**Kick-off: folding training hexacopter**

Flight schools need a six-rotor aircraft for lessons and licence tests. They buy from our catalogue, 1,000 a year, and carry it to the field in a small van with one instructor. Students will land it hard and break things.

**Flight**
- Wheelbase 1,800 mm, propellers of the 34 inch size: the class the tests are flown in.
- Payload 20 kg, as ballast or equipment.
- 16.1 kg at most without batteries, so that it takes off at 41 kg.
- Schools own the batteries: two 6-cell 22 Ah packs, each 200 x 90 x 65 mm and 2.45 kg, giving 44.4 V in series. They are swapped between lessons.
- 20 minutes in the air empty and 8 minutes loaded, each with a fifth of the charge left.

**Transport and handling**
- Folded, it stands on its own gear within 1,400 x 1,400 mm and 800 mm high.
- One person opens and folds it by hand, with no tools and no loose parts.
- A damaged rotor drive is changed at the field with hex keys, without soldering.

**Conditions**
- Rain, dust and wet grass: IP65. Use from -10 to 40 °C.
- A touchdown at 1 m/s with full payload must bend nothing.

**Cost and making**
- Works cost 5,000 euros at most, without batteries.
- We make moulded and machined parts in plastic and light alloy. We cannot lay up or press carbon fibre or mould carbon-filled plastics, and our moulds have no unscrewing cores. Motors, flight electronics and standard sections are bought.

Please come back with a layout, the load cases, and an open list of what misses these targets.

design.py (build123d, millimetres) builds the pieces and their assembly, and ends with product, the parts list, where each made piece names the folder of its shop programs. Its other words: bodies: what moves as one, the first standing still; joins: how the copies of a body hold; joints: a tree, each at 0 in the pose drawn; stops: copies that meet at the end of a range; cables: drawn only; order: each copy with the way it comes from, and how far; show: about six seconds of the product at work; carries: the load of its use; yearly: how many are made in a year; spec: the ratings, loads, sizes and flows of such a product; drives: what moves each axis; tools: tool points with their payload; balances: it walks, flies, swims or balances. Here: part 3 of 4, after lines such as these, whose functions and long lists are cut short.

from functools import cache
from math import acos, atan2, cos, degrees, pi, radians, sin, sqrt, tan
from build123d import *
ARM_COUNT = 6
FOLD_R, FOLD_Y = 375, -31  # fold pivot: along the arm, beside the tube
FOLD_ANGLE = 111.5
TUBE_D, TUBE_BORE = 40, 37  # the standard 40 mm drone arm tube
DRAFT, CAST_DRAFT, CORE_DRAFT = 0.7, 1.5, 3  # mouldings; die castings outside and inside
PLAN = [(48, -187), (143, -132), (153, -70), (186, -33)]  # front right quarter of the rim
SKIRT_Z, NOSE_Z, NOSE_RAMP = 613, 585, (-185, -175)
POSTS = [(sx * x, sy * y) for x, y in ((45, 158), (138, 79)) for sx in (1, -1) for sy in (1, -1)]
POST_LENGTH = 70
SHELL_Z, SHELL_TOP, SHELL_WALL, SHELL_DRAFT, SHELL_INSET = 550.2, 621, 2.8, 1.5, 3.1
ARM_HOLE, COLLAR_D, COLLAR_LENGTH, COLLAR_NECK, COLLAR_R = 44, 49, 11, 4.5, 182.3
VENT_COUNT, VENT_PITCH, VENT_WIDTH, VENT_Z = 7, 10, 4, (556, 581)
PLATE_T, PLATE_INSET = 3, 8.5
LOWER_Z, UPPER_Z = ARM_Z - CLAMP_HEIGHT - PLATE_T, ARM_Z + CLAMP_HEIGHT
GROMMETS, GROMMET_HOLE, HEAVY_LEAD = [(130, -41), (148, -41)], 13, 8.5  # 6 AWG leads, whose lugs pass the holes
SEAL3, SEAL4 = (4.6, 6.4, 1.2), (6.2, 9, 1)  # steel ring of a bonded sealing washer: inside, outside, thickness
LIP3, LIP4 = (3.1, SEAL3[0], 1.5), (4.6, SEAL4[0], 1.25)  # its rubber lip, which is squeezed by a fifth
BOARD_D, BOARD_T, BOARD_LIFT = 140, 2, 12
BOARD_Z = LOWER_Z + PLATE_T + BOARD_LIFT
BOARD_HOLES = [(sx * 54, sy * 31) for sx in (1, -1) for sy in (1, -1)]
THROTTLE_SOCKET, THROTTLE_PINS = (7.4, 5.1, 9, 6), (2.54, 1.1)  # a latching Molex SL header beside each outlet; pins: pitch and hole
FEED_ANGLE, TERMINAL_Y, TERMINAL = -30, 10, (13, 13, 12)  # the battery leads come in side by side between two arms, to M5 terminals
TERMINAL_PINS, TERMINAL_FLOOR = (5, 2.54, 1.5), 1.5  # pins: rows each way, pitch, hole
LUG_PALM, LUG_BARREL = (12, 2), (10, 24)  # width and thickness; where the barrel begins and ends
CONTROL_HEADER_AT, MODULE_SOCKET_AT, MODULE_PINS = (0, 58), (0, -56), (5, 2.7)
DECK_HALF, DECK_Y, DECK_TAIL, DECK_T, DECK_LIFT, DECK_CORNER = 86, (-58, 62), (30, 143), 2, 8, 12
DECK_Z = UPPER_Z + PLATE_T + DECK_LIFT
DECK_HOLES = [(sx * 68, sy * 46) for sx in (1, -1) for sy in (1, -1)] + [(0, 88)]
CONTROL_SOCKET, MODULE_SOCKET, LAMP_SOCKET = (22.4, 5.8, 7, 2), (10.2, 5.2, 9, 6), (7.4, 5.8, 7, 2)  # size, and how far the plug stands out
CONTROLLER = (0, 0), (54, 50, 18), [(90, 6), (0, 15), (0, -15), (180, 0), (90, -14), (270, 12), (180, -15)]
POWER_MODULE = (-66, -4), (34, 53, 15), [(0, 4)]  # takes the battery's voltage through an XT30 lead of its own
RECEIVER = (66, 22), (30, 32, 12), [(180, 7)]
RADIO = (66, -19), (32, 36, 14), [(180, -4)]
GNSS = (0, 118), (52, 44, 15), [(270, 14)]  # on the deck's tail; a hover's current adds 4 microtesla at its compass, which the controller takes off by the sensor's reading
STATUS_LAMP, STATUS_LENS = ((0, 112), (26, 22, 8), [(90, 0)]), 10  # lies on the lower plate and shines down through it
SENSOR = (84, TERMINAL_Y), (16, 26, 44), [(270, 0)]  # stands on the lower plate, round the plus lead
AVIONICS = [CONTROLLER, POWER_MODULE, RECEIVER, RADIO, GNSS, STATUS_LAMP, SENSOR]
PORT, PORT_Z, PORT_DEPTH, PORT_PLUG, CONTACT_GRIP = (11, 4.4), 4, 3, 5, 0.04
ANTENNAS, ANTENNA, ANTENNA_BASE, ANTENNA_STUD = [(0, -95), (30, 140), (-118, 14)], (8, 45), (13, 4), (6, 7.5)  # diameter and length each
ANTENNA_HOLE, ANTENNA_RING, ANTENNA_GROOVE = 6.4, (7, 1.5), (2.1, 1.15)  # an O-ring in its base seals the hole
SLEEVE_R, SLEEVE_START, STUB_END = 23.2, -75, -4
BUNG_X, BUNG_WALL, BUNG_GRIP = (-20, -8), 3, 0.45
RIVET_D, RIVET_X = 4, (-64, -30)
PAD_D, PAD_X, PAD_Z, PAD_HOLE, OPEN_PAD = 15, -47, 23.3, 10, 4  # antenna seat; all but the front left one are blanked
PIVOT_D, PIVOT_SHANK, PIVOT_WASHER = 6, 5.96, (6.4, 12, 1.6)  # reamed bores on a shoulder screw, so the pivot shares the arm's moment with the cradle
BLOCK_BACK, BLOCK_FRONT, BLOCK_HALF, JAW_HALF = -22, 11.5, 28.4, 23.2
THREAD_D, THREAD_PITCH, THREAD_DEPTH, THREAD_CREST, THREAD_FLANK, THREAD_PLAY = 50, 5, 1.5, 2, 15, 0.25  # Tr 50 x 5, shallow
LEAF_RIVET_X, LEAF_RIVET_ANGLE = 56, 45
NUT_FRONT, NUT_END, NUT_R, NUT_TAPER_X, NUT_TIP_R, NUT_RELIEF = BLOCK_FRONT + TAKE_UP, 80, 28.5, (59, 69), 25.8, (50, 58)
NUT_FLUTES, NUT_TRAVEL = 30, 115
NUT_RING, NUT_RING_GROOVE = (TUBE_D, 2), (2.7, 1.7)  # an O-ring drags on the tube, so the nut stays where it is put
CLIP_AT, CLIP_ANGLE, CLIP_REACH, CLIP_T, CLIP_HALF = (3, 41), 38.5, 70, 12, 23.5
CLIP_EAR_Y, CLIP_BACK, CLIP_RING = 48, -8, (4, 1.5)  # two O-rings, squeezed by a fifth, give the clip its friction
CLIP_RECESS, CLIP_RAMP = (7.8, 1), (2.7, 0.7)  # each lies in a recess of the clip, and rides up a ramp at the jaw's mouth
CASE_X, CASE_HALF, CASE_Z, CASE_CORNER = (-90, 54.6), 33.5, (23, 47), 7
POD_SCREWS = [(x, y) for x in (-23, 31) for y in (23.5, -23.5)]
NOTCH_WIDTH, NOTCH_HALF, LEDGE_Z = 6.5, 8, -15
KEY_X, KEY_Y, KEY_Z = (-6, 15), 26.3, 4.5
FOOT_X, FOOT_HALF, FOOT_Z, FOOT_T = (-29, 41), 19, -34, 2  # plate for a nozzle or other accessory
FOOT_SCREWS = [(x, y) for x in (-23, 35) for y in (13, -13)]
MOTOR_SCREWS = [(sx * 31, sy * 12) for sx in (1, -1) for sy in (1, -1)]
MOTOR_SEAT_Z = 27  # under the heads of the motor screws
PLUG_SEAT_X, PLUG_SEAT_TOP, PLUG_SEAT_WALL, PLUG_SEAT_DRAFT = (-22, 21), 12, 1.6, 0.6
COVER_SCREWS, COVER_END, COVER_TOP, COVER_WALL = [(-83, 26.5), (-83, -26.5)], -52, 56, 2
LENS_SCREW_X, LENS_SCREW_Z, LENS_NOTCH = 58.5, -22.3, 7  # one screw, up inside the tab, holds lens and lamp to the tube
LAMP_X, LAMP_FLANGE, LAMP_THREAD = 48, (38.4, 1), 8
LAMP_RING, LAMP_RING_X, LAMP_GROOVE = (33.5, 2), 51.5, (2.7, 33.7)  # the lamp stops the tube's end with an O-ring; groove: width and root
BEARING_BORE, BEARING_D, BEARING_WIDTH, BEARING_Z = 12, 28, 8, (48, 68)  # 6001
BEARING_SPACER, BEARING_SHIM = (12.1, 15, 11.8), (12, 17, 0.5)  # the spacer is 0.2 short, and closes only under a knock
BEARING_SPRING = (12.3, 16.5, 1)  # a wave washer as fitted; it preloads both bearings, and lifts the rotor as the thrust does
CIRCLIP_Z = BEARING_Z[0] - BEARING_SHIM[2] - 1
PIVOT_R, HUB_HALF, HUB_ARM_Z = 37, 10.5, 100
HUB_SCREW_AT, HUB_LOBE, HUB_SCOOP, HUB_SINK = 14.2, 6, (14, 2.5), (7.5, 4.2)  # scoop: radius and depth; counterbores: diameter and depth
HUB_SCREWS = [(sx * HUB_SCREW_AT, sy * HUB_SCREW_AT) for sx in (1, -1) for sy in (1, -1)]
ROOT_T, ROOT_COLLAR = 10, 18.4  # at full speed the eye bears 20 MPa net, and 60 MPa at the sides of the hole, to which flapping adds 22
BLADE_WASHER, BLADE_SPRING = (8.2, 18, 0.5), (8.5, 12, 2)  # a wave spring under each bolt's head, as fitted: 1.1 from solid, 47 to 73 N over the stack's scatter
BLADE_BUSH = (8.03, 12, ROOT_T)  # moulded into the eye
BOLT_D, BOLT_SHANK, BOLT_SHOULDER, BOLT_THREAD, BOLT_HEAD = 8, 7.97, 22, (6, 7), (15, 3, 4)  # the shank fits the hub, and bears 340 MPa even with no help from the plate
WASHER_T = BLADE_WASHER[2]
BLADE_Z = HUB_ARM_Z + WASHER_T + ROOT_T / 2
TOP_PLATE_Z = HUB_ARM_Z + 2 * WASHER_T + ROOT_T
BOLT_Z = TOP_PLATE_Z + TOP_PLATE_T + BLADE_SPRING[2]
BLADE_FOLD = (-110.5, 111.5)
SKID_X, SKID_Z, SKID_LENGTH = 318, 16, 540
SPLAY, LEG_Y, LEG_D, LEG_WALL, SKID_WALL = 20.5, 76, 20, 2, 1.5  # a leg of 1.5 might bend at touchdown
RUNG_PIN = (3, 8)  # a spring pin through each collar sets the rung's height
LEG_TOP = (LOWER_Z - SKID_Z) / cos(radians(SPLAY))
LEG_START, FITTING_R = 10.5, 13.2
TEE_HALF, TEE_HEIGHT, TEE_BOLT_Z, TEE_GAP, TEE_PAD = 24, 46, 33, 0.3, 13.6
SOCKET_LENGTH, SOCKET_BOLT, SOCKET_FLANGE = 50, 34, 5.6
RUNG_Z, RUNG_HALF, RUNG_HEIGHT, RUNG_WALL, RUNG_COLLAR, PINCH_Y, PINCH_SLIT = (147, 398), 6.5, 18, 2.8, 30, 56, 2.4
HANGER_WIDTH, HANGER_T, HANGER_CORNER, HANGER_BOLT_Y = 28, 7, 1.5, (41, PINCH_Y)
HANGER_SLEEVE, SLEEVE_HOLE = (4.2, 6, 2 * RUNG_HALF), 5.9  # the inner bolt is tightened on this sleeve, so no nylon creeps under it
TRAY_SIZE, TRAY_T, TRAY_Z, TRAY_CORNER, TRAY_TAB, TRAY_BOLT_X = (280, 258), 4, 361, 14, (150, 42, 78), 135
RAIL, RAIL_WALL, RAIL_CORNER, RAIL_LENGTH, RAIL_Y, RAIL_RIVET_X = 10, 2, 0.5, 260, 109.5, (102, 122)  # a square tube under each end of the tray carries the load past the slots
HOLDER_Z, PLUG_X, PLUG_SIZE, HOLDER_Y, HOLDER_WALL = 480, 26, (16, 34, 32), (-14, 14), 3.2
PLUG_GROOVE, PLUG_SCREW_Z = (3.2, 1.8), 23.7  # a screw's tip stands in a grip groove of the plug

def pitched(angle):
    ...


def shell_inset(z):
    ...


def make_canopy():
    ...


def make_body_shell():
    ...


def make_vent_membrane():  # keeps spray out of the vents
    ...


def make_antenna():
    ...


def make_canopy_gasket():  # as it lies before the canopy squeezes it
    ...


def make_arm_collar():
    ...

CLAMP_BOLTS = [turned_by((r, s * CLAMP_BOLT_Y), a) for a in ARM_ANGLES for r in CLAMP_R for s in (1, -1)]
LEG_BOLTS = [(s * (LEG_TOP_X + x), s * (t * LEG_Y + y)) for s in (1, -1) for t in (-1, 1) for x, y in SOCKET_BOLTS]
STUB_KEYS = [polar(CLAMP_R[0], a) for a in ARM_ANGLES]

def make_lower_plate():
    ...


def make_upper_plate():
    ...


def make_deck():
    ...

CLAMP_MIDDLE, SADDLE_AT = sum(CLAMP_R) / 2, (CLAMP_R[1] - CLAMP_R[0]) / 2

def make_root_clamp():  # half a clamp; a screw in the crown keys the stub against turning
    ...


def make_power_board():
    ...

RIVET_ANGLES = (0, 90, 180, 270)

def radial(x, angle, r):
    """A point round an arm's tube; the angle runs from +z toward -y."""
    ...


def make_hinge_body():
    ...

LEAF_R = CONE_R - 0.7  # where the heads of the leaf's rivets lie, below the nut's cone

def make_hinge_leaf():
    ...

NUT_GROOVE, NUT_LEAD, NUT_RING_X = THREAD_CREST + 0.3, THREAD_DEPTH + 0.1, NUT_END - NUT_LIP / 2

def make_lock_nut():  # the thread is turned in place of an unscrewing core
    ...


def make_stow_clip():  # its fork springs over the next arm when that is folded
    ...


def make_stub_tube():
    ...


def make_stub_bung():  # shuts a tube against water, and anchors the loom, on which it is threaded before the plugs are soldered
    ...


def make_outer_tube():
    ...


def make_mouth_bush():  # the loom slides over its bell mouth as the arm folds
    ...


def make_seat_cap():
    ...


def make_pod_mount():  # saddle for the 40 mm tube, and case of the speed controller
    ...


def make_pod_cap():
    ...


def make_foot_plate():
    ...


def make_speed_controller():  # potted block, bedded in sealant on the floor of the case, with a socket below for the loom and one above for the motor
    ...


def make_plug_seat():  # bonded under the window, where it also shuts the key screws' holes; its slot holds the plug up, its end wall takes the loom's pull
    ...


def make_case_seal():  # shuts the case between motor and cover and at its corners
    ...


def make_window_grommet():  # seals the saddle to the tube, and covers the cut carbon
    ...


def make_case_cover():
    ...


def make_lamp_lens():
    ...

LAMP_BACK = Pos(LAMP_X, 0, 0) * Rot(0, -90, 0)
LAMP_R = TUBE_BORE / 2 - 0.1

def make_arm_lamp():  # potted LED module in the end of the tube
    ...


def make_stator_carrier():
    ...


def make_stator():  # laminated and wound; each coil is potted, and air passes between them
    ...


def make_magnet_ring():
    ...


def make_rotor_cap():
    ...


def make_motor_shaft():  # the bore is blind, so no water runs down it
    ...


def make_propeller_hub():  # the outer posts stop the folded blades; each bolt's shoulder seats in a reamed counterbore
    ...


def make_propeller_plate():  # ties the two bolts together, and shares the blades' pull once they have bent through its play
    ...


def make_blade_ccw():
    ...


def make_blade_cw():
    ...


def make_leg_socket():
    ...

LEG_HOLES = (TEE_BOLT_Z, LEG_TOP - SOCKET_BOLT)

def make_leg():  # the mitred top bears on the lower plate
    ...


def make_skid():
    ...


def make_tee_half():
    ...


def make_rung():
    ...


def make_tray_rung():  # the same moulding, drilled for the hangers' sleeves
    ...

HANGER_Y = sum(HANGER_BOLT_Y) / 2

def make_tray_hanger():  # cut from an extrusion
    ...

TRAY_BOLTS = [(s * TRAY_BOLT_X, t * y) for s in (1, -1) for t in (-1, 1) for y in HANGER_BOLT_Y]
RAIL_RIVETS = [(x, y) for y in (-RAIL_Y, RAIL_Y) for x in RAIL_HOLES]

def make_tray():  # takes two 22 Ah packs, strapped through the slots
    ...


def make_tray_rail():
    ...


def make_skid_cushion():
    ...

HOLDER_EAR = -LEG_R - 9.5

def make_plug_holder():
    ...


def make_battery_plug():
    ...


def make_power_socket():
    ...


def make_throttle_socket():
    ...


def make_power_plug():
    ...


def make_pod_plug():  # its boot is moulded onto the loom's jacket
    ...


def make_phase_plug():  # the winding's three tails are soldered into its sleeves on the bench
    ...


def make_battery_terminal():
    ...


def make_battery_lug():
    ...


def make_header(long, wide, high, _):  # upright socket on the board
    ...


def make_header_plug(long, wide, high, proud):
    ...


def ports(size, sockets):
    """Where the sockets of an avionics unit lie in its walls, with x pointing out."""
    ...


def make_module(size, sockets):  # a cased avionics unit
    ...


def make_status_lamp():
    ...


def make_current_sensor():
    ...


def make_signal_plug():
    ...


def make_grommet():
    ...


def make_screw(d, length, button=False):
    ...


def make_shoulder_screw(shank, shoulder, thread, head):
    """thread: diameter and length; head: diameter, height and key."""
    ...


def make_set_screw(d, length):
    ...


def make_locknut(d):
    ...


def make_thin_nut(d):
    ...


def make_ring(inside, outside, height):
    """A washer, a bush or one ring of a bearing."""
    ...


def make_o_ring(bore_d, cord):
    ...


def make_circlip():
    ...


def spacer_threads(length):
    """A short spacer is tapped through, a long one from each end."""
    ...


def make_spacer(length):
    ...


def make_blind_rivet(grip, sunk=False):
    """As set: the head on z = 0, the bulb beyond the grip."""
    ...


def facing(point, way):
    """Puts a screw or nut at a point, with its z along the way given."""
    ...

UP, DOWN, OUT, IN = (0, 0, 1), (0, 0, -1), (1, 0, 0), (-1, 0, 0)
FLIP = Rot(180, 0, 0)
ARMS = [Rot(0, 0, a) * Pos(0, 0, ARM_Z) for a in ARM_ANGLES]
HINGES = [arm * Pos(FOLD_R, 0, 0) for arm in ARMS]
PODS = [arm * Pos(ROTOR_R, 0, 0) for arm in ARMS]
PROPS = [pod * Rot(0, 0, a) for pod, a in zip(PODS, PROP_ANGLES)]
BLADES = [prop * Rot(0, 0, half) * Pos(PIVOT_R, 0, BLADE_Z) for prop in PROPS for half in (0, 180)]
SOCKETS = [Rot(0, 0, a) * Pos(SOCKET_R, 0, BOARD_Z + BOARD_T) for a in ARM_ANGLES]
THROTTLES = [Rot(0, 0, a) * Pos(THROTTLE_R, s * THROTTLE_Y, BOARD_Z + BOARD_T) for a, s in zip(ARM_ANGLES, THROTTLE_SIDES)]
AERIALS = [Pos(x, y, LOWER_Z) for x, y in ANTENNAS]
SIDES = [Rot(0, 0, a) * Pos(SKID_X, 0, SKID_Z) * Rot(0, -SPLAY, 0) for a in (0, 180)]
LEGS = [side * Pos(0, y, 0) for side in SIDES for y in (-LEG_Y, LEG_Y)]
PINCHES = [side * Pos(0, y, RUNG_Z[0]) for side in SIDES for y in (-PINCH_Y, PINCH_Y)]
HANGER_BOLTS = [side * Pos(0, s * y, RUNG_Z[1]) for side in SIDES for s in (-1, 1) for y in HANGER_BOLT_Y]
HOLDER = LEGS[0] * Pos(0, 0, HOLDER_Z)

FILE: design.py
LOWER_TOP, UPPER_TOP, DECK_TOP, BOARD_TOP = LOWER_Z + PLATE_T, UPPER_Z + PLATE_T, DECK_Z + DECK_T, BOARD_Z + BOARD_T
FEED = Rot(0, 0, FEED_ANGLE)
TERMINALS = [FEED * Pos(0, s * TERMINAL_Y, BOARD_TOP) for s in (-1, 1)]  # plus, minus
LUGS = [place * Pos(0, 0, TERMINAL[2]) for place in TERMINALS]
UNITS = [Pos(*at, DECK_TOP) for at, _, _ in AVIONICS[:-2]] + [Pos(*STATUS_LAMP[0], LOWER_TOP), FEED * Pos(*SENSOR[0], LOWER_TOP)]
PORTS = [[place * port for port in ports(size, sockets)] for place, (_, size, sockets) in zip(UNITS, AVIONICS)]
WELL_Z = LOWER_TOP + POST_LENGTH + 2
SMALL_SEALS = [Pos(x, y, z) for holes, z in ((POSTS, SHELL_Z - SEAL3[2]), (POSTS, WELL_Z), (BOARD_HOLES, LOWER_Z - SEAL3[2])) for x, y in holes]
LARGE_SEALS = [Pos(x, y, z) for holes, z in ((CLAMP_BOLTS, LOWER_Z - SEAL4[2]), (LEG_BOLTS, LOWER_TOP)) for x, y in holes]
LEAF_ANGLES = (90 - LEAF_RIVET_ANGLE, 90 + LEAF_RIVET_ANGLE)
SOCKET_R_AT_BOLT = FITTING_R + 0.4 - (SOCKET_BOLT + 10 - 3.5) * pitched(DRAFT)
PIVOT_HEAD_Z = BLOCK_HALF + PIVOT_WASHER[2]
CAPPED = [k for k in range(ARM_COUNT) if k != OPEN_PAD]


def inside_wall(a, b, z):
    """The middle of the shell's wall between two corners of the rim, with y pointing in."""
    return Pos((a[0] + b[0]) / 2, (a[1] + b[1]) / 2) * Rot(0, 0, degrees(atan2(b[1] - a[1], b[0] - a[0]))) * Pos(0, shell_inset(z) + SHELL_WALL, z) * Rot(SHELL_DRAFT, 0, 0)


MEMBRANE = inside_wall((-PLAN[0][0], PLAN[0][1]), PLAN[0], VENT_Z[0])

if __name__ == "__main__":
    clamp, collar, stub, outer = make_root_clamp(), make_arm_collar(), make_stub_tube(), make_outer_tube()
    hinge, leaf, lock, clip = make_hinge_body(), make_hinge_leaf(), make_lock_nut(), make_stow_clip()
    mount, cap, esc, cover, lens, lamp = make_pod_mount(), make_pod_cap(), make_speed_controller(), make_case_cover(), make_lamp_lens(), make_arm_lamp()
    carrier, stator, magnets, bell, shaft = make_stator_carrier(), make_stator(), make_magnet_ring(), make_rotor_cap(), make_motor_shaft()
    foot, hub, top_plate, ccw, cw = make_foot_plate(), make_propeller_hub(), make_propeller_plate(), make_blade_ccw(), make_blade_cw()
    leg_socket, leg, skid, tee, rung = make_leg_socket(), make_leg(), make_skid(), make_tee_half(), make_rung()
    hanger, cushion, socket, plug = make_tray_hanger(), make_skid_cushion(), make_power_socket(), make_power_plug()
    tray_rung, rail, sleeve = make_tray_rung(), make_tray_rail(), make_ring(*HANGER_SLEEVE)
    throttle_socket, throttle_plug, plug_seat = make_throttle_socket(), make_header_plug(*THROTTLE_SOCKET), make_plug_seat()
    pod_plug, phase_plug, lamp_plug, signal_plug = make_pod_plug(), make_phase_plug(), make_header_plug(*LAMP_SOCKET), make_signal_plug()
    terminal, lug, antenna, seat_cap = make_battery_terminal(), make_battery_lug(), make_antenna(), make_seat_cap()
    outer_race, inner_race, circlip = make_ring(17.7, BEARING_D, BEARING_WIDTH), make_ring(BEARING_BORE, 17.1, BEARING_WIDTH), make_circlip()
    bearing_spacer, shim, preload = (make_ring(*size) for size in (BEARING_SPACER, BEARING_SHIM, BEARING_SPRING))
    nylon_washer, wave_washer, washer6 = (make_ring(*size) for size in (BLADE_WASHER, BLADE_SPRING, PIVOT_WASHER))
    washer5, o_ring, spring_pin = make_ring(5.3, 10, 1), make_o_ring(*CLIP_RING), make_ring(1.8, RUNG_PIN[0] + 0.04, RUNG_PIN[1])
    seal3, seal4, lip3, lip4 = (make_ring(*size) for size in (SEAL3, SEAL4, LIP3, LIP4))
    blade_bush, nut_ring, lamp_ring, antenna_ring = make_ring(*BLADE_BUSH), make_o_ring(*NUT_RING), make_o_ring(*LAMP_RING), make_o_ring(*ANTENNA_RING)
    grommet, bung, bush, case_seal, window_grommet = make_grommet(), make_stub_bung(), make_mouth_bush(), make_case_seal(), make_window_grommet()
    post, board_spacer, deck_spacer = make_spacer(POST_LENGTH), make_spacer(BOARD_LIFT), make_spacer(DECK_LIFT)
    rivet, sunk_rivet = make_blind_rivet(SLEEVE_R - TUBE_BORE / 2 + 0.2), make_blind_rivet(LEAF_R - TUBE_BORE / 2 + 0.2, sunk=True)
    rail_rivet, key_screw = make_blind_rivet(TRAY_T + RAIL_WALL, sunk=True), make_set_screw(4, 8)
    m3x6, m3x8, m3x10, m3x12 = (make_screw(3, length) for length in (6, 8, 10, 12))
    m4x16, m4x30, m4x65, m4x70 = (make_screw(4, length) for length in (16, 30, 65, 70))
    b4x16, b4x20, b4x30, b4x35 = (make_screw(4, length, button=True) for length in (16, 20, 30, 35))
    m5x12, nut4, nut5, nut6 = make_screw(5, 12), make_locknut(4), make_locknut(5), make_thin_nut(6)
    pivot_screw = make_shoulder_screw(PIVOT_SHANK, 2 * PIVOT_HEAD_Z, (5, 9.5), (10, 4.5, 3))
    blade_bolt = make_shoulder_screw(BOLT_SHANK, BOLT_SHOULDER, BOLT_THREAD, BOLT_HEAD)
    assembly = Compound(children=[
        Pos(0, 0, LOWER_Z) * make_lower_plate(),  # Lower plate-1
        Pos(0, 0, UPPER_Z) * make_upper_plate(),  # Upper plate-1
        Pos(0, 0, 0) * make_body_shell(),  # Body shell-1
        MEMBRANE * make_vent_membrane(),  # Vent membrane-1
        *[place * antenna for place in AERIALS[:2]],  # Antenna
        AERIALS[2] * antenna,  # Radio antenna-1
        *[place * Pos(0, 0, -ANTENNA_GROOVE[1] / 2) * antenna_ring for place in AERIALS],  # Antenna ring
        *[place * Pos(0, 0, PLATE_T) * nut6 for place in AERIALS],  # Antenna nut
        Pos(0, 0, SKIRT_Z) * make_canopy_gasket(),  # Canopy gasket-1
        Pos(0, 0, 0) * make_canopy(),  # Canopy-1
        *[Pos(x, y, LOWER_TOP) * post for x, y in POSTS],  # Canopy post
        *[Pos(x, y, SHELL_Z - SEAL3[2]) * FLIP * m3x12 for x, y in POSTS],  # Shell screw
        *[Pos(x, y, WELL_Z + SEAL3[2]) * m3x8 for x, y in POSTS],  # Canopy screw
        *[place * seal3 for place in SMALL_SEALS],  # Small sealing washer
        *[place * Pos(0, 0, (SEAL3[2] - LIP3[2]) / 2) * lip3 for place in SMALL_SEALS],  # Small sealing lip
        *[place * seal4 for place in LARGE_SEALS],  # Large sealing washer
        *[place * Pos(0, 0, (SEAL4[2] - LIP4[2]) / 2) * lip4 for place in LARGE_SEALS],  # Large sealing lip
        *[arm * Pos(COLLAR_R, 0, 0) * Rot(0, 90, 0) * collar for arm in ARMS],  # Arm collar
        *[arm * Pos(CLAMP_MIDDLE, 0, 0) * Rot(turn, 0, 0) * clamp for arm in ARMS for turn in (180, 0)],  # Root clamp
        *[Pos(x, y, UPPER_TOP) * m4x70 for x, y in CLAMP_BOLTS],  # Clamp bolt
        *[Pos(x, y, LOWER_Z - SEAL4[2]) * FLIP * nut4 for x, y in CLAMP_BOLTS],  # Clamp nut
        *[Pos(x, y, UPPER_TOP) * m4x16 for x, y in STUB_KEYS],  # Stub key screw
        *[Pos(x, y, LOWER_Z) * grommet for x, y in GROMMETS],  # Grommet
        Pos(0, 0, BOARD_Z) * make_power_board(),  # Power board-1
        *[Pos(x, y, LOWER_TOP) * board_spacer for x, y in BOARD_HOLES],  # Board spacer
        *[Pos(x, y, LOWER_Z - SEAL3[2]) * FLIP * m3x8 for x, y in BOARD_HOLES],  # Spacer screw
        *[Pos(x, y, BOARD_TOP) * m3x6 for x, y in BOARD_HOLES],  # Board screw
        *[place * socket for place in SOCKETS],  # Power socket
        *[place * plug for place in SOCKETS],  # Power plug
        *[place * throttle_socket for place in THROTTLES],  # Throttle socket
        *[place * throttle_plug for place in THROTTLES],  # Throttle plug
        *[place * terminal for place in TERMINALS],  # Battery terminal
        *[place * lug for place in LUGS],  # Battery lug
        *[place * Pos(0, 0, LUG_PALM[1]) * washer5 for place in LUGS],  # Terminal washer
        *[place * Pos(0, 0, LUG_PALM[1] + 1) * m5x12 for place in LUGS],  # Terminal screw
        Pos(*CONTROL_HEADER_AT, BOARD_TOP) * make_header(*CONTROL_SOCKET),  # Control socket-1
        Pos(*CONTROL_HEADER_AT, BOARD_TOP) * make_header_plug(*CONTROL_SOCKET),  # Control plug-1
        Pos(*MODULE_SOCKET_AT, BOARD_TOP) * make_header(*MODULE_SOCKET),  # Module socket-1
        Pos(*MODULE_SOCKET_AT, BOARD_TOP) * make_header_plug(*MODULE_SOCKET),  # Module plug-1
        Pos(0, 0, DECK_Z) * make_deck(),  # Deck-1
        *[Pos(x, y, UPPER_TOP) * deck_spacer for x, y in DECK_HOLES],  # Deck spacer
        *[Pos(x, y, z) * turn * m3x6 for z, turn in ((UPPER_Z, FLIP), (DECK_TOP, Rot())) for x, y in DECK_HOLES],  # Deck screw
        Pos(*CONTROLLER[0], DECK_TOP) * make_module(*CONTROLLER[1:]),  # Flight controller-1
        Pos(*POWER_MODULE[0], DECK_TOP) * make_module(*POWER_MODULE[1:]),  # Power module-1
        Pos(*RECEIVER[0], DECK_TOP) * make_module(*RECEIVER[1:]),  # Receiver-1
        Pos(*RADIO[0], DECK_TOP) * make_module(*RADIO[1:]),  # Data radio-1
        Pos(*GNSS[0], DECK_TOP) * make_module(*GNSS[1:]),  # Satellite receiver-1
        UNITS[-2] * make_status_lamp(),  # Status lamp-1
        UNITS[-1] * make_current_sensor(),  # Current sensor-1
        *[place * signal_plug for unit in PORTS for place in unit],  # Signal plug
        *[place * stub for place in HINGES],  # Stub tube
        *[place * bung for place in HINGES],  # Stub bung
        *[place * hinge for place in HINGES],  # Hinge body
        *[HINGES[k] * Pos(PAD_X, 0, PAD_Z) * seat_cap for k in CAPPED],  # Seat cap
        *[place * facing(radial(x, a, SLEEVE_R), radial(0, a, 1)) * rivet for place in HINGES for a in RIVET_ANGLES for x in RIVET_X],  # Sleeve rivet
        *[place * Pos(*CLIP_AT, 0) * clip for place in HINGES],  # Stow clip
        *[place * Pos(*CLIP_AT, s * (CLIP_HALF - CLIP_RECESS[1] + 0.4 * CLIP_RING[1])) * o_ring for place in HINGES for s in (1, -1)],  # Clip ring
        *[place * Pos(*CLIP_AT, BLOCK_HALF) * m4x65 for place in HINGES],  # Clip screw
        *[place * Pos(*CLIP_AT, -BLOCK_HALF) * FLIP * nut4 for place in HINGES],  # Clip nut
        *[place * Pos(0, FOLD_Y, z) * washer6 for place in HINGES for z in (BLOCK_HALF, -PIVOT_HEAD_Z)],  # Pivot washer
        *[place * Pos(0, FOLD_Y, PIVOT_HEAD_Z) * pivot_screw for place in HINGES],  # Pivot screw
        *[place * Pos(0, FOLD_Y, -PIVOT_HEAD_Z) * FLIP * nut5 for place in HINGES],  # Pivot nut
        *[place * outer for place in HINGES],  # Outer tube
        *[place * bush for place in HINGES],  # Mouth bush
        *[place * leaf for place in HINGES],  # Hinge leaf
        *[place * facing(radial(LEAF_RIVET_X, a, LEAF_R), radial(0, a, 1)) * sunk_rivet for place in HINGES for a in LEAF_ANGLES],  # Leaf rivet
        *[place * lock for place in HINGES],  # Lock nut
        *[place * Pos(NUT_RING_X, 0, 0) * Rot(0, 90, 0) * nut_ring for place in HINGES],  # Nut ring
        *[pod * mount for pod in PODS],  # Pod mount
        *[pod * cap for pod in PODS],  # Pod cap
        *[pod * Pos(x, y, LEDGE_Z) * FLIP * m4x30 for pod in PODS for x, y in POD_SCREWS],  # Pod screw
        *[pod * facing((KEY_X[1], s * KEY_Y, KEY_Z), (0, s, 0)) * key_screw for pod in PODS for s in (1, -1)],  # Pod key screw
        *[pod * Pos(0, 0, FOOT_Z - FOOT_T) * foot for pod in PODS],  # Foot plate
        *[pod * Pos(x, y, FOOT_Z - FOOT_T) * FLIP * m3x8 for pod in PODS for x, y in FOOT_SCREWS],  # Foot screw
        *[pod * esc for pod in PODS],  # Speed controller
        *[pod * window_grommet for pod in PODS],  # Window grommet
        *[pod * pod_plug for pod in PODS],  # Pod plug
        *[pod * plug_seat for pod in PODS],  # Plug seat
        *[pod * Pos(PLUG_SEAT_X[0] + BUNG_X[0], 0, 0) * Rot(0, 0, 180) * bung for pod in PODS],  # Tube bung
        *[pod * case_seal for pod in PODS],  # Case seal
        *[pod * cover for pod in PODS],  # Case cover
        *[pod * Pos(x, y, CASE_Z[1] + 2.5) * m3x8 for pod in PODS for x, y in COVER_SCREWS],  # Cover screw
        *[pod * lamp for pod in PODS],  # Arm lamp
        *[pod * LAMP_BACK * lamp_plug for pod in PODS],  # Lamp plug
        *[pod * lens for pod in PODS],  # Lamp lens
        *[pod * Pos(LAMP_RING_X, 0, 0) * Rot(0, 90, 0) * lamp_ring for pod in PODS],  # Lamp ring
        *[pod * Pos(LENS_SCREW_X, 0, LENS_SCREW_Z) * FLIP * m3x10 for pod in PODS],  # Lens screw
        *[pod * carrier for pod in PODS],  # Stator carrier
        *[pod * phase_plug for pod in PODS],  # Phase plug
        *[pod * Pos(x, y, MOTOR_SEAT_Z) * FLIP * m4x30 for pod in PODS for x, y in MOTOR_SCREWS],  # Motor screw
        *[pod * stator for pod in PODS],  # Stator
        *[pod * Pos(0, 0, z) * outer_race for pod in PODS for z in BEARING_Z],  # Bearing outer ring
        *[pod * Pos(0, 0, z) * inner_race for pod in PODS for z in BEARING_Z],  # Bearing inner ring
        *[prop * magnets for prop in PROPS],  # Magnet ring
        *[prop * bell for prop in PROPS],  # Rotor cap
        *[prop * shaft for prop in PROPS],  # Motor shaft
        *[prop * Pos(0, 0, BEARING_Z[0] + BEARING_WIDTH) * bearing_spacer for prop in PROPS],  # Bearing spacer
        *[prop * Pos(0, 0, BEARING_Z[1] + BEARING_WIDTH) * preload for prop in PROPS],  # Bearing spring
        *[prop * Pos(0, 0, CIRCLIP_Z + 1) * shim for prop in PROPS],  # Bearing shim
        *[prop * Pos(0, 0, CIRCLIP_Z) * circlip for prop in PROPS],  # Circlip
        *[prop * hub for prop in PROPS],  # Propeller hub
        *[prop * Pos(x, y, HUB_ARM_Z - HUB_SINK[1]) * m4x16 for prop in PROPS for x, y in HUB_SCREWS],  # Hub screw
        *[prop * Pos(0, 0, TOP_PLATE_Z) * top_plate for prop in PROPS],  # Propeller plate
        *[place * Pos(0, 0, z) * nylon_washer for place in BLADES for z in (-ROOT_T / 2 - WASHER_T, ROOT_T / 2)],  # Blade washer
        *[place * Pos(0, 0, -BLADE_BUSH[2] / 2) * blade_bush for place in BLADES],  # Blade bush
        *[place * Pos(0, 0, BOLT_Z - BLADE_SPRING[2] - BLADE_Z) * wave_washer for place in BLADES],  # Blade spring
        *[place * Pos(0, 0, BOLT_Z - BLADE_Z) * blade_bolt for place in BLADES],  # Blade bolt
        *[place * ccw for k, place in enumerate(BLADES) if k % 4 < 2],  # Blade CCW
        *[place * cw for k, place in enumerate(BLADES) if k % 4 >= 2],  # Blade CW
        *[place * Pos(0, 0, LEG_TOP) * leg_socket for place in LEGS],  # Leg socket
        *[Pos(x, y, LOWER_Z - SOCKET_FLANGE) * FLIP * b4x16 for x, y in LEG_BOLTS],  # Socket bolt
        *[Pos(x, y, LOWER_TOP + SEAL4[2]) * nut4 for x, y in LEG_BOLTS],  # Socket nut
        *[place * leg for place in LEGS],  # Leg
        *[place * facing((SOCKET_R_AT_BOLT, 0, LEG_HOLES[1]), OUT) * b4x35 for place in LEGS],  # Leg bolt
        *[place * facing((-SOCKET_R_AT_BOLT, 0, LEG_HOLES[1]), IN) * nut4 for place in LEGS],  # Leg nut
        *[side * skid for side in SIDES],  # Skid
        *[place * Rot(0, 0, turn) * tee for place in LEGS for turn in (0, 180)],  # Tee half
        *[place * facing((TEE_PAD, 0, z), OUT) * b4x35 for place in LEGS for z in (0, TEE_BOLT_Z)],  # Tee bolt
        *[place * facing((-TEE_PAD, 0, z), IN) * nut4 for place in LEGS for z in (0, TEE_BOLT_Z)],  # Tee nut
        *[side * facing((0, s * SKID_LENGTH / 2, 0), (0, s, 0)) * cushion for side in SIDES for s in (-1, 1)],  # Skid cushion
        *[side * Pos(0, 0, RUNG_Z[0]) * rung for side in SIDES],  # Rung
        *[side * Pos(0, 0, RUNG_Z[1]) * tray_rung for side in SIDES],  # Tray rung
        *[side * facing((0, s * (LEG_Y + FITTING_R), z), (0, -s, 0)) * spring_pin for side in SIDES for z in RUNG_Z for s in (-1, 1)],  # Rung pin
        *[place * facing((RUNG_HALF, 0, 0), OUT) * b4x20 for place in PINCHES],  # Rung bolt
        *[place * facing((-RUNG_HALF, 0, 0), IN) * nut4 for place in PINCHES],  # Rung nut
        *[Rot(0, 0, a) * Pos(0, y, 0) * hanger for a in (0, 180) for y in (-HANGER_Y, HANGER_Y)],  # Tray hanger
        *[place * facing((-RUNG_HALF, 0, 0), OUT) * sleeve for place in HANGER_BOLTS[::2]],  # Hanger sleeve
        *[place * facing((RUNG_HALF, 0, 0), OUT) * b4x30 for place in HANGER_BOLTS],  # Hanger bolt
        *[place * facing((-RUNG_HALF - HANGER_T, 0, 0), IN) * nut4 for place in HANGER_BOLTS],  # Hanger nut
        Pos(0, 0, TRAY_Z) * make_tray(),  # Tray-1
        *[Pos(0, y, TRAY_Z - RAIL / 2) * rail for y in (-RAIL_Y, RAIL_Y)],  # Tray rail
        *[Pos(x, y, TRAY_Z + TRAY_T) * rail_rivet for x, y in RAIL_RIVETS],  # Rail rivet
        *[Pos(x, y, TRAY_Z + TRAY_T) * b4x20 for x, y in TRAY_BOLTS],  # Tray bolt
        *[Pos(x, y, TRAY_Z - HANGER_T) * FLIP * nut4 for x, y in TRAY_BOLTS],  # Tray nut
        HOLDER * make_plug_holder(),  # Plug holder-1
        HOLDER * facing((HOLDER_EAR, 1 - RUNG_HALF, 0), (0, -1, 0)) * b4x20,  # Holder bolt-1
        HOLDER * facing((HOLDER_EAR, RUNG_HALF - 1, 0), (0, 1, 0)) * nut4,  # Holder nut-1
        HOLDER * Pos(PLUG_X, 0, 0) * make_battery_plug(),  # Battery plug-1
        HOLDER * Pos(PLUG_X, 0, PLUG_SCREW_Z) * m3x8,  # Plug screw-1
    ])


# The product


def spot(place, point):
    return [round(v, 3) for v in (place * Pos(point)).position]


def heading(place, way):
    return [round(b - a, 5) for a, b in zip(place.position, (place * Pos(Vector(way).normalized())).position)]


def copies(name, count=1, of=0):
    """The copies of a piece that belong to arm, leg or side number `of`, counted from 0, when each has `count`."""
    return [f"{name}-{of * count + i + 1}" for i in range(count)]


def one(name, of=0):
    return f"{name}-{of + 1}"


def blade(j):
    return one("Blade CCW" if j % 4 < 2 else "Blade CW", j // 4 * 2 + j % 2)


def made(name, material, finish, **more):
    return {name: {"folder": name.lower().replace(" ", "_"), "material": material, "finish": finish, **more}}


def bought(what, *names, **more):
    return {name: {"bought": what, **more} for name in names}


def thread(d, pitch, start, end, male=False):
    return {"male": male, "d": d, "pitch": pitch, "from": list(start), "to": list(end)}


def spacer(name, length):
    return bought(f"hexagon spacer M3 x {length}, female at both ends", name, material="aluminium", finish=ANODISED,
                  threads=[thread(3, 0.5, (0, 0, start), (0, 0, end)) for start, end in spacer_threads(length)])


NYLON, BLACK, PALE, BRIGHT = "PA6-GF30", "#303133 plastic", "#d3d2c8 paint", "stainless steel"
ANODISED, SILVER = "#2d2e30 anodised", "#dcdbd2 anodised"
CARBON = dict(material="carbon fibre", finish="#3a3c40 plastic")
LAMINATE = "phenolic laminate"
ELECTRONICS = dict(material="ABS", finish="dark grey plastic")
HOUSING = dict(material="PA6", finish="white plastic")
STUB_ANTENNA = dict(material="ABS", finish="black plastic", grams=8, threads=[thread(ANTENNA_STUD[0], 1, (0, 0, 0), (0, 0, ANTENNA_STUD[1]), male=True)])
PIECES = {
    **made("Canopy", "ASA", "#d92b3c plastic"),
    **made("Body shell", NYLON, BLACK),
    **made("Arm collar", "rubber EPDM", "black rubber"),
    **made("Stub bung", "rubber EPDM", "black rubber"),
    **made("Tube bung", "rubber EPDM", "black rubber", folder="stub_bung"),
    **made("Mouth bush", "PA6", BLACK),
    **made("Plug seat", "PA6", BLACK),
    **made("Case seal", "rubber EPDM", "black rubber"),
    **made("Window grommet", "rubber EPDM", "black rubber"),
    **made("Lower plate", LAMINATE, "#1f2022 plastic"),
    **made("Upper plate", LAMINATE, "#1f2022 plastic"),
    **made("Deck", LAMINATE, "#1f2022 plastic"),
    **made("Root clamp", "aluminium A380", "black paint"),
    **made("Power board", "FR4", "black"),
    **made("Hinge body", NYLON, BLACK),
    **made("Hinge leaf", NYLON, BLACK),
    **made("Lock nut", NYLON, BLACK),
    **made("Stow clip", NYLON, BLACK),
    **made("Pod mount", "aluminium A380", PALE),
    **made("Pod cap", "aluminium A380", PALE),
    **made("Foot plate", "aluminium 6061-T6", PALE),
    **made("Case cover", "ASA", "#dcdcd6 plastic"),
    **made("Lamp lens", "PC", "#cfcfcc plastic"),
    **made("Stator carrier", "aluminium A380", "aluminium"),
    **made("Rotor cap", "aluminium A380", PALE),
    **made("Motor shaft", "stainless steel 420", BRIGHT),
    **made("Propeller hub", "aluminium 7075-T6", SILVER),
    **made("Propeller plate", "aluminium 6061-T6", SILVER),
    **made("Blade CCW", NYLON, "#353537 plastic"),
    **made("Blade CW", NYLON, "#353537 plastic"),
    **made("Leg socket", NYLON, BLACK),

    **made("Leg", "aluminium 6061-T6", ANODISED),
    **made("Skid", "aluminium 6061-T6", ANODISED),
    **made("Tee half", NYLON, BLACK),
    **made("Rung", NYLON, BLACK),
    **made("Tray rung", NYLON, BLACK),
    **made("Tray hanger", "aluminium 6061-T6", ANODISED),
    **made("Tray rail", "aluminium 6061-T6", ANODISED),
    **made("Tray", "aluminium 7075-T6", ANODISED),
    **made("Skid cushion", "rubber EPDM", "black rubber"),
    **made("Plug holder", NYLON, BLACK),
    **bought("roll-wrapped carbon fibre tube 40 x 37 x 279, cut and drilled", "Stub tube", grams=78, **CARBON),
    **bought("roll-wrapped carbon fibre tube 40 x 37 x 585, cut and drilled", "Outer tube", grams=163, **CARBON),
    **bought("frameless outrunner motor 108 x 13, 36 slots 42 poles, 110 rpm/V, 44.4 V, 4800 W peak, coils potted in epoxy", "Stator", material="steel", finish="copper", grams=355),  # 25 g of it epoxy
    **bought("frameless outrunner motor 108 x 13, 36 slots 42 poles, 110 rpm/V, 44.4 V, 4800 W peak, coils potted in epoxy", "Magnet ring", material="steel", finish="#141414 paint", grams=185),
    **bought("potted FOC speed controller 12-14S, 120 A peak, with keyed supply and motor sockets", "Speed controller", material="epoxy", finish="black plastic", grams=125),
    **bought("potted LED navigation lamp module 12 V 1 W for a 37 mm bore", "Arm lamp", material="PC", finish="white plastic", grams=14,
             threads=[thread(3, 0.5, (LENS_SCREW_X, 0, -LAMP_R), (LENS_SCREW_X, 0, LAMP_THREAD - LAMP_R))]),
    **bought("flight controller with gyroscopes, accelerometers and barometer, 5 V 2 W", "Flight controller", grams=85, **ELECTRONICS),
    **bought("power module 11 to 60 V in on an XT30 lead, 5 V 3 A out, fused, with voltage sensing", "Power module", grams=42, **ELECTRONICS),
    **bought("Hall current sensor, 600 A, 5 V, 13 mm aperture", "Current sensor", grams=25, **ELECTRONICS),
    **bought("2.4 GHz stub antenna 8 x 45 with an M6 stud, on a coaxial lead", "Antenna", **STUB_ANTENNA),
    **bought("900 MHz helical stub antenna 8 x 45 with an M6 stud, on a coaxial lead", "Radio antenna", **STUB_ANTENNA),
    **bought("2.4 GHz diversity control receiver 5 V, two antenna ports, S.Bus and telemetry", "Receiver", grams=18, **ELECTRONICS),
    **bought("900 MHz data radio 5 V 1 W", "Data radio", grams=30, **ELECTRONICS),
    **bought("satellite receiver with compass 5 V", "Satellite receiver", grams=42, **ELECTRONICS),
    **bought("RGB status lamp module 5 V with an I2C input", "Status lamp", grams=10, material="PC", finish="white plastic"),
    **bought("anti-spark battery plug with 8 mm contacts, 160 A, 300 A for ten seconds", "Battery plug", grams=34, material="PA6", finish="#f2b318 plastic"),
    **bought("board power terminal 13 x 13, 25 pins, M5, 320 A", "Battery terminal", material="brass", finish="tin", threads=[thread(5, 0.8, (0, 0, TERMINAL[2]), (0, 0, TERMINAL_FLOOR))]),
    **bought("tubular cable lug 16 mm2, M5", "Battery lug", grams=5, material="copper", finish="tin"),
    **bought("XT90PW-M board socket, right-angled, two poles, 30 A lasting, 90 A peak", "Power socket", grams=10, material="PA6", finish="#f2b318 plastic"),
    **bought("XT90 lead plug, two poles, 90 A peak", "Power plug", grams=8, material="PA6", finish="#f2b318 plastic"),
    **bought("Molex SL 171971-0002 latching board socket, 2 ways", "Throttle socket", material="PA6", finish="black plastic"),
    **bought("Molex SL latching lead plug, 2 ways", "Throttle plug", material="PA6", finish="black plastic"),
    **bought("flanged blind-mate lead plug with a right-angled boot, two poles of 90 A peak and four signal pins", "Pod plug", grams=12, material="PA6", finish="#f2b318 plastic"),
    **bought("keyed three-pole motor plug with 5.5 mm contacts, 120 A peak", "Phase plug", grams=11, material="PA6", finish="#f2b318 plastic"),
    **bought("XT30 board socket, 30 A", "Module socket", grams=1.5, material="PA6", finish="#f2b318 plastic"),
    **bought("XT30 lead plug, 30 A", "Module plug", grams=1.5, material="PA6", finish="#f2b318 plastic"),
    **bought("JST XH lead plug, 2 ways", "Lamp plug", **HOUSING),
    **bought("JST XH board socket, 8 ways", "Control socket", **HOUSING),
    **bought("JST XH lead plug, 8 ways", "Control plug", **HOUSING),
    **bought("JST GH lead plug, 8 ways", "Signal plug", **HOUSING),
    **bought("self-adhesive closed-cell EPDM foam strip 3 x 3, 1.2 m", "Canopy gasket", material="foam", finish="black rubber", grams=2),
    **bought("bonded sealing washer M3, 3.1 x 6.4 x 1.2", "Small sealing washer", material="stainless steel 304", finish=BRIGHT),
    **bought("bonded sealing washer M3, 3.1 x 6.4 x 1.2", "Small sealing lip", material="rubber NBR", finish="black rubber"),
    **bought("bonded sealing washer M4, 4.6 x 9 x 1", "Large sealing washer", material="stainless steel 304", finish=BRIGHT),
    **bought("bonded sealing washer M4, 4.6 x 9 x 1", "Large sealing lip", material="rubber NBR", finish="black rubber"),
    **bought("plain bronze bush 8 x 12 x 10", "Blade bush", material="phosphor bronze", finish="bronze"),
    **bought("rubber grommet 13 x 8.5 for a 3 mm panel", "Grommet", material="rubber", finish="black rubber"),
    **bought("rubber blanking plug for a 10 mm hole", "Seat cap", material="rubber", finish="black rubber"),
    **bought("self-adhesive ePTFE vent membrane 72 x 30", "Vent membrane", material="fabric", finish="black fabric", grams=1),
    **bought("sealed ball bearing 6001-2RS C3, 12 x 28 x 8", "Bearing outer ring", material="steel", finish="steel", grams=15),  # 22 g a bearing
    **bought("sealed ball bearing 6001-2RS C3, 12 x 28 x 8", "Bearing inner ring", material="steel", finish="steel", grams=7),
    **bought("spacer sleeve 12.1 x 15 x 11.8", "Bearing spacer", material="aluminium", finish="aluminium"),
    **bought("wave spring washer 12.3 x 16.5, 1.8 high when free, 40 N at 1.0", "Bearing spring", material="spring steel", finish="blackened steel", grams=0.3),
    **bought("shim ring 12 x 17 x 0.5", "Bearing shim", material="spring steel", finish="steel"),
    **bought("spring pin ISO 8752 3 x 8", "Rung pin", material="spring steel", finish="blackened steel"),
    **bought("circlip DIN 471 12 x 1", "Circlip", material="spring steel", finish="blackened steel", flexible=True),
    **bought("closed-end blind rivet 4 x 9.5, grip 3.5 to 5, dome head", "Sleeve rivet", material="aluminium", finish="aluminium", set=True),
    **bought("closed-end blind rivet 4 x 9.5, grip 3.5 to 5, countersunk", "Leaf rivet", material="aluminium", finish="aluminium", set=True),
    **bought("closed-end blind rivet 4 x 11, grip 5 to 6.5, countersunk", "Rail rivet", material="stainless steel 304", finish="blackened steel", set=True),
    **bought("compression limiter 4.2 x 6 x 13", "Hanger sleeve", material="stainless steel 304", finish=BRIGHT),
    **spacer("Canopy post", POST_LENGTH),
    **spacer("Board spacer", BOARD_LIFT),
    **spacer("Deck spacer", DECK_LIFT),
    # Every screw in a tapped metal hole carries a locking patch, which the catalogue names leave out
    **bought("ISO4762 M3x6", "Board screw", "Deck screw"),
    **bought("ISO4762 M3x8", "Canopy screw", "Spacer screw", "Cover screw", "Foot screw", "Plug screw", finish=BRIGHT),
    **bought("ISO4762 M3x10", "Lens screw", finish=BRIGHT),
    **bought("ISO4762 M3x12", "Shell screw", finish=BRIGHT),
    **bought("ISO4762 M4x16", "Stub key screw", "Hub screw", finish=BRIGHT),
    **bought("ISO4762 M4x30", "Pod screw", "Motor screw", finish="blackened steel"),
    **bought("ISO4762 M4x70", "Clamp bolt", finish=BRIGHT),
    **bought("ISO4026 M4x8", "Pod key screw", finish="blackened steel"),
    **bought("ISO7380 M4x16", "Socket bolt", finish=BRIGHT),
    **bought("ISO7380 M4x20", "Rung bolt", "Holder bolt", finish=BRIGHT),
    **bought("ISO7380 M4x20", "Tray bolt", finish="blackened steel"),
    **bought("ISO7380 M4x30", "Hanger bolt", finish="blackened steel"),
    **bought("ISO7380 M4x35", "Leg bolt", "Tee bolt", finish=BRIGHT),
    **bought("ISO4762 M4x65", "Clip screw", finish=BRIGHT),
    **bought("ISO4762 M5x12", "Terminal screw", finish=BRIGHT),
    **bought("shoulder screw 6 x 60, M5 x 9.5, class 12.9, zinc flake ISO 10683", "Pivot screw", material="alloy steel 42CrMo4", finish="zinc steel",
             threads=[thread(5, 0.8, (0, 0, -2 * PIVOT_HEAD_Z), (0, 0, -2 * PIVOT_HEAD_Z - 9.5), male=True)]),
    **bought("ISO7089 M5", "Terminal washer", finish=BRIGHT),
    **bought("ISO7089 M6", "Pivot washer", finish=BRIGHT),
    **bought("low-head shoulder screw 8 x 22, M6 x 7, class 12.9, zinc flake ISO 10683, with locking patch", "Blade bolt", material="alloy steel 42CrMo4", finish="zinc steel",
             threads=[thread(BOLT_THREAD[0], 1, (0, 0, -BOLT_SHOULDER), (0, 0, -BOLT_SHOULDER - BOLT_THREAD[1]), male=True)]),
    **bought("crest-to-crest wave spring 8.5 x 12, 4.3 high when free, 60 N at 2.0, solid at 0.9", "Blade spring", material="spring steel", finish=BRIGHT, grams=0.4),
    **bought("ISO10511 M4", "Clamp nut", "Clip nut", "Socket nut", "Leg nut", "Tee nut", "Rung nut", "Holder nut", finish=BRIGHT),
    **bought("ISO10511 M4", "Hanger nut", "Tray nut", finish="blackened steel"),
    **bought("ISO4035 M6", "Antenna nut", finish=BRIGHT),
    **bought("ISO7040 M5", "Pivot nut", finish=BRIGHT),
    **bought("nylon shim washer 8.2 x 18 x 0.5", "Blade washer", material="PA6", finish="black plastic"),
    **bought("ORING 4x1.5", "Clip ring"),
    **bought("ORING 7x1.5", "Antenna ring"),
    **bought("ORING 33.5x2", "Lamp ring"),
    **bought("ORING 40x2", "Nut ring"),
}
MODULES = ["Flight controller-1", "Power module-1", "Receiver-1", "Data radio-1", "Satellite receiver-1", "Status lamp-1", "Current sensor-1"]
EACH_ARM = range(ARM_COUNT)
NUT_TURN = NUT_TRAVEL / THREAD_PITCH * 360
KT, PEAK_AMPS, RATED_AMPS, NO_LOAD_RPM = 0.087, 105, 50, 4900  # N m/A of a 110 rpm/V winding
PEAK_THRUST = 216  # newtons a rotor


def stowed(k):
    """Arm k with its nut run back and its blades laid along the tube."""
    k %= ARM_COUNT
    return {f"lock {k + 1}": NUT_TURN, f"blade {2 * k + 1}": BLADE_STOWED, f"blade {2 * k + 2}": -BLADE_STOWED}


BLADE_STOWED = 92
BODIES, JOINTS, STOPS, DRIVES = {"frame": []}, [], [], []
JOINS = [["Vent membrane-1", "Body shell-1", "glue"], ["Canopy gasket-1", "Body shell-1", "glue"], ["Plug holder-1", "Leg-1", "clamp"]]
JOINS += [["Lower plate-1", "Body shell-1", "glue"], ["Status lamp-1", "Lower plate-1", "glue"]]  # both bedded in sealant
JOINS += [[grommet, "Lower plate-1", "press"] for grommet in copies("Grommet", 2)]
JOINS += [[unit, "Deck-1", "glue"] for unit in MODULES[:-2]]  # on pads of adhesive foam, which damp the shaking
JOINS += [["Current sensor-1", "Lower plate-1", "glue"]]
JOINS += [[one("Seat cap", i), one("Hinge body", k), "press"] for i, k in enumerate(CAPPED)]
JOINS += [[terminal, "Power board-1", "solder"] for terminal in copies("Battery terminal", 2)]
JOINS += [[one("Signal plug", k), unit, "press"] for k, unit in enumerate(name for name, sockets in zip(MODULES, PORTS) for _ in sockets)]
BOARD_SOCKETS = [*copies("Power socket", ARM_COUNT), *copies("Throttle socket", ARM_COUNT), "Control socket-1", "Module socket-1"]
JOINS += [join for name in BOARD_SOCKETS for join in ([name, "Power board-1", "solder"], [name.replace("socket", "plug"), name, "press"])]
for k in range(4):
    rungs = one("Rung", k // 2), one("Tray rung", k // 2)
    JOINS += [[one("Leg", k), held, "clamp"] for held in rungs]
    JOINS += [[one("Skid cushion", k), one("Skid", k // 2), "press"]]
    JOINS += [[pin, rungs[k % 2], "press"] for pin in copies("Rung pin", 2, k)]
    JOINS += [[one("Hanger sleeve", k), rungs[1], "press"]]
for k in EACH_ARM:
    n, before = k + 1, (k - 1) % ARM_COUNT + 1
    arm, rotor, hinge_at = f"arm {n}", f"rotor {n}", HINGES[k]
    BODIES[arm] = [one(name, k) for name in ("Outer tube", "Hinge leaf", "Pod mount", "Pod cap", "Foot plate", "Speed controller", "Case cover", "Arm lamp", "Lamp lens", "Stator carrier", "Stator")]
    BODIES[arm] += [one(name, k) for name in ("Mouth bush", "Window grommet", "Case seal", "Pod plug", "Plug seat", "Tube bung", "Phase plug", "Lamp plug", "Lamp ring", "Lens screw")]
    BODIES[arm] += [c for name, count in (("Leaf rivet", 2), ("Pod screw", 4), ("Pod key screw", 2), ("Cover screw", 2), ("Foot screw", 4), ("Motor screw", 4), ("Bearing outer ring", 2)) for c in copies(name, count, k)]
    BODIES[rotor] = [one(name, k) for name in ("Rotor cap", "Magnet ring", "Motor shaft", "Bearing spacer", "Bearing spring", "Bearing shim", "Circlip", "Propeller hub", "Propeller plate")]
    BODIES[rotor] += [c for name, count in (("Bearing inner ring", 2), ("Hub screw", 4), ("Blade washer", 4), ("Blade spring", 2), ("Blade bolt", 2)) for c in copies(name, count, k)]
    BODIES[f"nut {n}"], BODIES[f"clip {n}"] = [one("Lock nut", k), one("Nut ring", k)], [one("Stow clip", k)]
    JOINTS += [
        # The arms wrap round the body, so the next one must be well on its way before this one can close
        {"name": f"fold {n}", "type": "hinge", "on": "frame", "moves": arm, "at": spot(hinge_at, (0, FOLD_Y, 0)), "axis": DOWN, "range": [0, FOLD_ANGLE],
         "after": {**stowed(k), **stowed(k - 1), f"fold {before}": 80, f"clip {before}": CLIP_ANGLE}, "holds_by": [one("Lock nut", k), one("Hinge body", k)]},
        # After seven turns the nut is off its thread, and slides the rest of the way without turning
        {"name": f"lock {n}", "type": "screw", "on": arm, "moves": f"nut {n}", "at": spot(hinge_at, (NUT_FRONT, 0, 0)), "axis": heading(hinge_at, OUT),
         "pitch": THREAD_PITCH, "range": [0, NUT_TURN], "comes_out": True, "holds_by": [one("Nut ring", k), one("Outer tube", k)]},
        {"name": f"clip {n}", "type": "hinge", "on": "frame", "moves": f"clip {n}", "at": spot(hinge_at, (*CLIP_AT, 0)), "axis": UP, "range": [0, CLIP_ANGLE],
         "holds_by": [one("Clip ring", 2 * k), one("Stow clip", k)]},
        {"name": rotor, "type": "hinge", "on": arm, "moves": rotor, "at": spot(PODS[k], (0, 0, BEARING_Z[1])), "axis": DOWN if k % 2 else UP},
    ]
    for j in (2 * k, 2 * k + 1):
        BODIES[f"blade {j + 1}"] = [blade(j), one("Blade bush", j)]
        JOINS += [[blade(j), one("Blade bush", j), "overmould"]]
        JOINTS += [{"name": f"blade {j + 1}", "type": "hinge", "on": rotor, "moves": f"blade {j + 1}", "at": spot(BLADES[j], (0, 0, 0)), "axis": UP,
                    "range": sorted(-v for v in BLADE_FOLD) if k % 2 else list(BLADE_FOLD), "holds_by": [one("Blade washer", 2 * j + 1), blade(j)]}]
    STOPS += [{"joint": f"fold {n}", "at": 0, "between": [one("Hinge leaf", k), one("Hinge body", k)]}]
    STOPS += [{"joint": f"fold {n}", "at": FOLD_ANGLE, "between": [one("Outer tube", k), one("Stow clip", before - 1)]}]
    STOPS += [{"joint": f"clip {n}", "at": CLIP_ANGLE, "between": [one("Stow clip", k), one("Hinge body", k)]}]
    STOPS += [{"joint": f"lock {n}", "at": 0, "between": [one("Lock nut", k), one("Hinge body", k)]}]
    DRIVES += [{"joint": rotor, "by": [one("Stator", k), one("Magnet ring", k)], "rated": round(KT * RATED_AMPS, 1), "peak": round(KT * PEAK_AMPS, 1), "speed": NO_LOAD_RPM * 6}]
    JOINS += [[one(a, k), one(b, k), how] for a, b, how in (
        ("Arm collar", "Stub tube", "press"), ("Stub bung", "Stub tube", "press"), ("Hinge body", "Stub tube", "glue"), ("Hinge leaf", "Outer tube", "glue"), ("Pod cap", "Outer tube", "clamp"),
        ("Speed controller", "Pod mount", "glue"), ("Plug seat", "Outer tube", "glue"), ("Tube bung", "Outer tube", "press"), ("Stator", "Stator carrier", "glue"),
        ("Magnet ring", "Rotor cap", "glue"), ("Motor shaft", "Rotor cap", "press"), ("Mouth bush", "Outer tube", "glue"), ("Window grommet", "Pod mount", "press"),
        ("Case seal", "Pod mount", "press"), ("Pod plug", "Speed controller", "press"), ("Phase plug", "Stator carrier", "glue"), ("Lamp plug", "Arm lamp", "press"))]
    JOINS += [[ring, one("Stator carrier", k), "press"] for ring in copies("Bearing outer ring", 2, k)]


def put(names, way=None, travel=40, **more):
    step = {"put": [names] if isinstance(names, str) else names, **more}
    return {**step, "from": list(way), "travel": travel} if way else step


def group(name, steps, way, travel):
    return [{"group": name, "steps": steps}, put("@" + name, way, travel)]


def seals(size, first, count, way, travel):
    return [put([one(f"{size} sealing washer", k), one(f"{size} sealing lip", k)], way, travel) for k in range(first, first + count)]


def side_steps(s):
    """One side of the landing gear is built on the bench and pushed up into its sockets."""
    out, inward, down = (heading(SIDES[s], way) for way in (OUT, IN, DOWN))
    legs = copies("Leg", 2, s)
    steps = [put(one("Rung", s)), put(legs, down, 440), put(one("Tray rung", s), heading(SIDES[s], UP), 200),
             *[put(copies("Rung pin", 4, s)[i::2], heading(SIDES[s], (0, y, 0)), 15) for i, y in enumerate((-1, 1))],
             put(copies("Rung bolt", 2, s), out), put(copies("Rung nut", 2, s), inward, 15), put(copies("Hanger sleeve", 2, s), out, 20), put(copies("Hanger bolt", 4, s), out),
             put(copies("Tray hanger", 2, s), inward), put(copies("Hanger nut", 4, s), inward, 15)]
    if s == 0:
        ahead = (0, -1, 0)
        steps += [put("Plug holder-1", heading(HOLDER, UP), 120), put("Holder bolt-1", ahead), put("Holder nut-1", (0, 1, 0), 15),
                  put("Battery plug-1", ahead), put("Plug screw-1", heading(HOLDER, UP), 15)]
    halves = copies("Tee half", 4, s)
    steps += [put(halves[0::2], out), put(one("Skid", s), inward), put(halves[1::2], inward), put(copies("Tee bolt", 4, s), out), put(copies("Tee nut", 4, s), inward, 15)]
    steps += [put(name, heading(SIDES[s], (0, y, 0)), 60) for name, y in zip(copies("Skid cushion", 2, s), (-1, 1))]
    return group(f"gear {s + 1}", steps, down, 70) + [put(copies("Leg bolt", 2, s), out), put(copies("Leg nut", 2, s), inward, 15)]


def stub_steps(k):
    way = lambda v: heading(HINGES[k], v)
    rivets = copies("Sleeve rivet", 8, k)
    steps = [put(one("Stub tube", k)), put(one("Hinge body", k), way(OUT), 80)]
    steps += [put(one("Seat cap", CAPPED.index(k)), UP, 15)] if k in CAPPED else []
    steps += [put(rivets[2 * i:2 * i + 2], way(radial(0, a, 1)), 15) for i, a in enumerate(RIVET_ANGLES)]
    clip = [put(one("Stow clip", k)), *[put(ring, side, 10) for ring, side in zip(copies("Clip ring", 2, k), (UP, DOWN))]]
    steps += [*group(f"fork {k + 1}", clip, way((0, 1, 0)), 20), put(one("Clip screw", k), UP, 70), put(one("Clip nut", k), DOWN, 15)]
    return [put(one("Arm collar", k), way(OUT), 20), *group(f"stub {k + 1}", steps, way(OUT), 110)]


def arm_steps(k):
    """The loom is drawn into the outer tube from its far end, with pod plug, seat and bung on it; it then takes the stub's bung and the board's plugs, and goes up the stub from the open fold."""
    way = lambda v: heading(HINGES[k], v)
    tube = [put(one("Outer tube", k)), put(one("Mouth bush", k), way(IN), 20), put(one("Hinge leaf", k), way((0, -1, 0)))]
    tube += [put(name, way(radial(0, a, 1)), 15) for name, a in zip(copies("Leaf rivet", 2, k), LEAF_ANGLES)]
    tube += group(f"loom {k + 1}", [put(one("Plug seat", k)), put(one("Pod plug", k), way(OUT), 45), put(one("Tube bung", k), way(IN), 10)], way(OUT), 110)
    rotor = [put(one("Rotor cap", k)), put(one("Magnet ring", k), DOWN), put(one("Motor shaft", k), UP, 50), put(one("Bearing spring", k), DOWN)]
    lower, upper = ([one("Bearing outer ring", j), one("Bearing inner ring", j)] for j in (2 * k, 2 * k + 1))
    motor = [put(one("Stator carrier", k)), put(one("Phase plug", k), DOWN, 15), put(one("Stator", k), UP)]
    motor += [put(lower, DOWN, 20), put(one("Bearing spacer", k), UP, 30), put(upper, UP, 20)]
    motor += [*group(f"bell {k + 1}", rotor, UP, 50), put(one("Bearing shim", k), DOWN, 15), put(one("Circlip", k), DOWN, 15)]
    pod = [put(one("Pod mount", k)), put(one("Window grommet", k), UP), put(one("Speed controller", k), UP), put(one("Case seal", k), UP), put(one("Case cover", k), UP),
           put(copies("Cover screw", 2, k), UP, 15), *group(f"motor {k + 1}", motor, UP, 30), put(copies("Motor screw", 4, k), DOWN, 60)]
    lamp = [put(one("Arm lamp", k)), put(one("Lamp ring", k), way(IN), 15), put(one("Lamp plug", k), way(IN), 15)]
    washers = copies("Pivot washer", 2, k)
    return [
        put(one("Stub bung", k), way(OUT), 95), put(one("Power plug", k), way(OUT), 14), put(one("Throttle plug", k), UP, 15),
        *group(f"tube {k + 1}", tube, way((0, -1, 0)), 70),
        put(washers[0], UP, 15), put(one("Pivot screw", k), UP, 75), put(washers[1], DOWN, 20), put(one("Pivot nut", k), DOWN, 20),
        {"group": f"sleeve {k + 1}", "steps": [put(one("Lock nut", k)), put(one("Nut ring", k), way(OUT), 10)]},
        put(f"@sleeve {k + 1}", path=[[round(v * far, 3) for v in way(OUT)] for far in (60, 530)], lead=THREAD_PITCH, at=spot(HINGES[k], (0, 0, 0))),
        *group(f"pod {k + 1}", pod, UP, 40), put(one("Pod cap", k), DOWN), put(copies("Pod screw", 4, k), DOWN),
        *[put(name, way((0, y, 0)), 15) for name, y in zip(copies("Pod key screw", 2, k), (1, -1))],
        put(one("Foot plate", k), DOWN, 15), put(copies("Foot screw", 4, k), DOWN, 15),
        *group(f"lamp {k + 1}", lamp, way(OUT), 30), put(one("Lamp lens", k), way(OUT), 20), put(one("Lens screw", k), DOWN, 30),
    ]


def propeller_steps(k):
    """A propeller is built and balanced on the bench, and comes off as one."""
    washers = copies("Blade washer", 4, k)
    blades = [step for j in (2 * k, 2 * k + 1) for step in group(f"moulding {j + 1}", [put(one("Blade bush", j)), put(blade(j), UP, 10)], UP, 40)]
    steps = [put(one("Propeller hub", k)), put(washers[0::2], UP, 20), *blades,
             put(washers[1::2], UP, 20), put(one("Propeller plate", k), UP, 20), put(copies("Blade spring", 2, k), UP, 20), put(copies("Blade bolt", 2, k), UP, 30)]
    return [*group(f"propeller {k + 1}", steps, UP, 20), put(copies("Hub screw", 4, k), UP, 40)]


def every(name, count=1):
    return copies(name, count * ARM_COUNT)


SIGNAL_STEPS = [put(one("Signal plug", k), path=[[round((PORT_DEPTH + 0.5) * v, 3) for v in heading(port, OUT)], [0, 0, 30]]) for k, port in enumerate(sum(PORTS, []))]
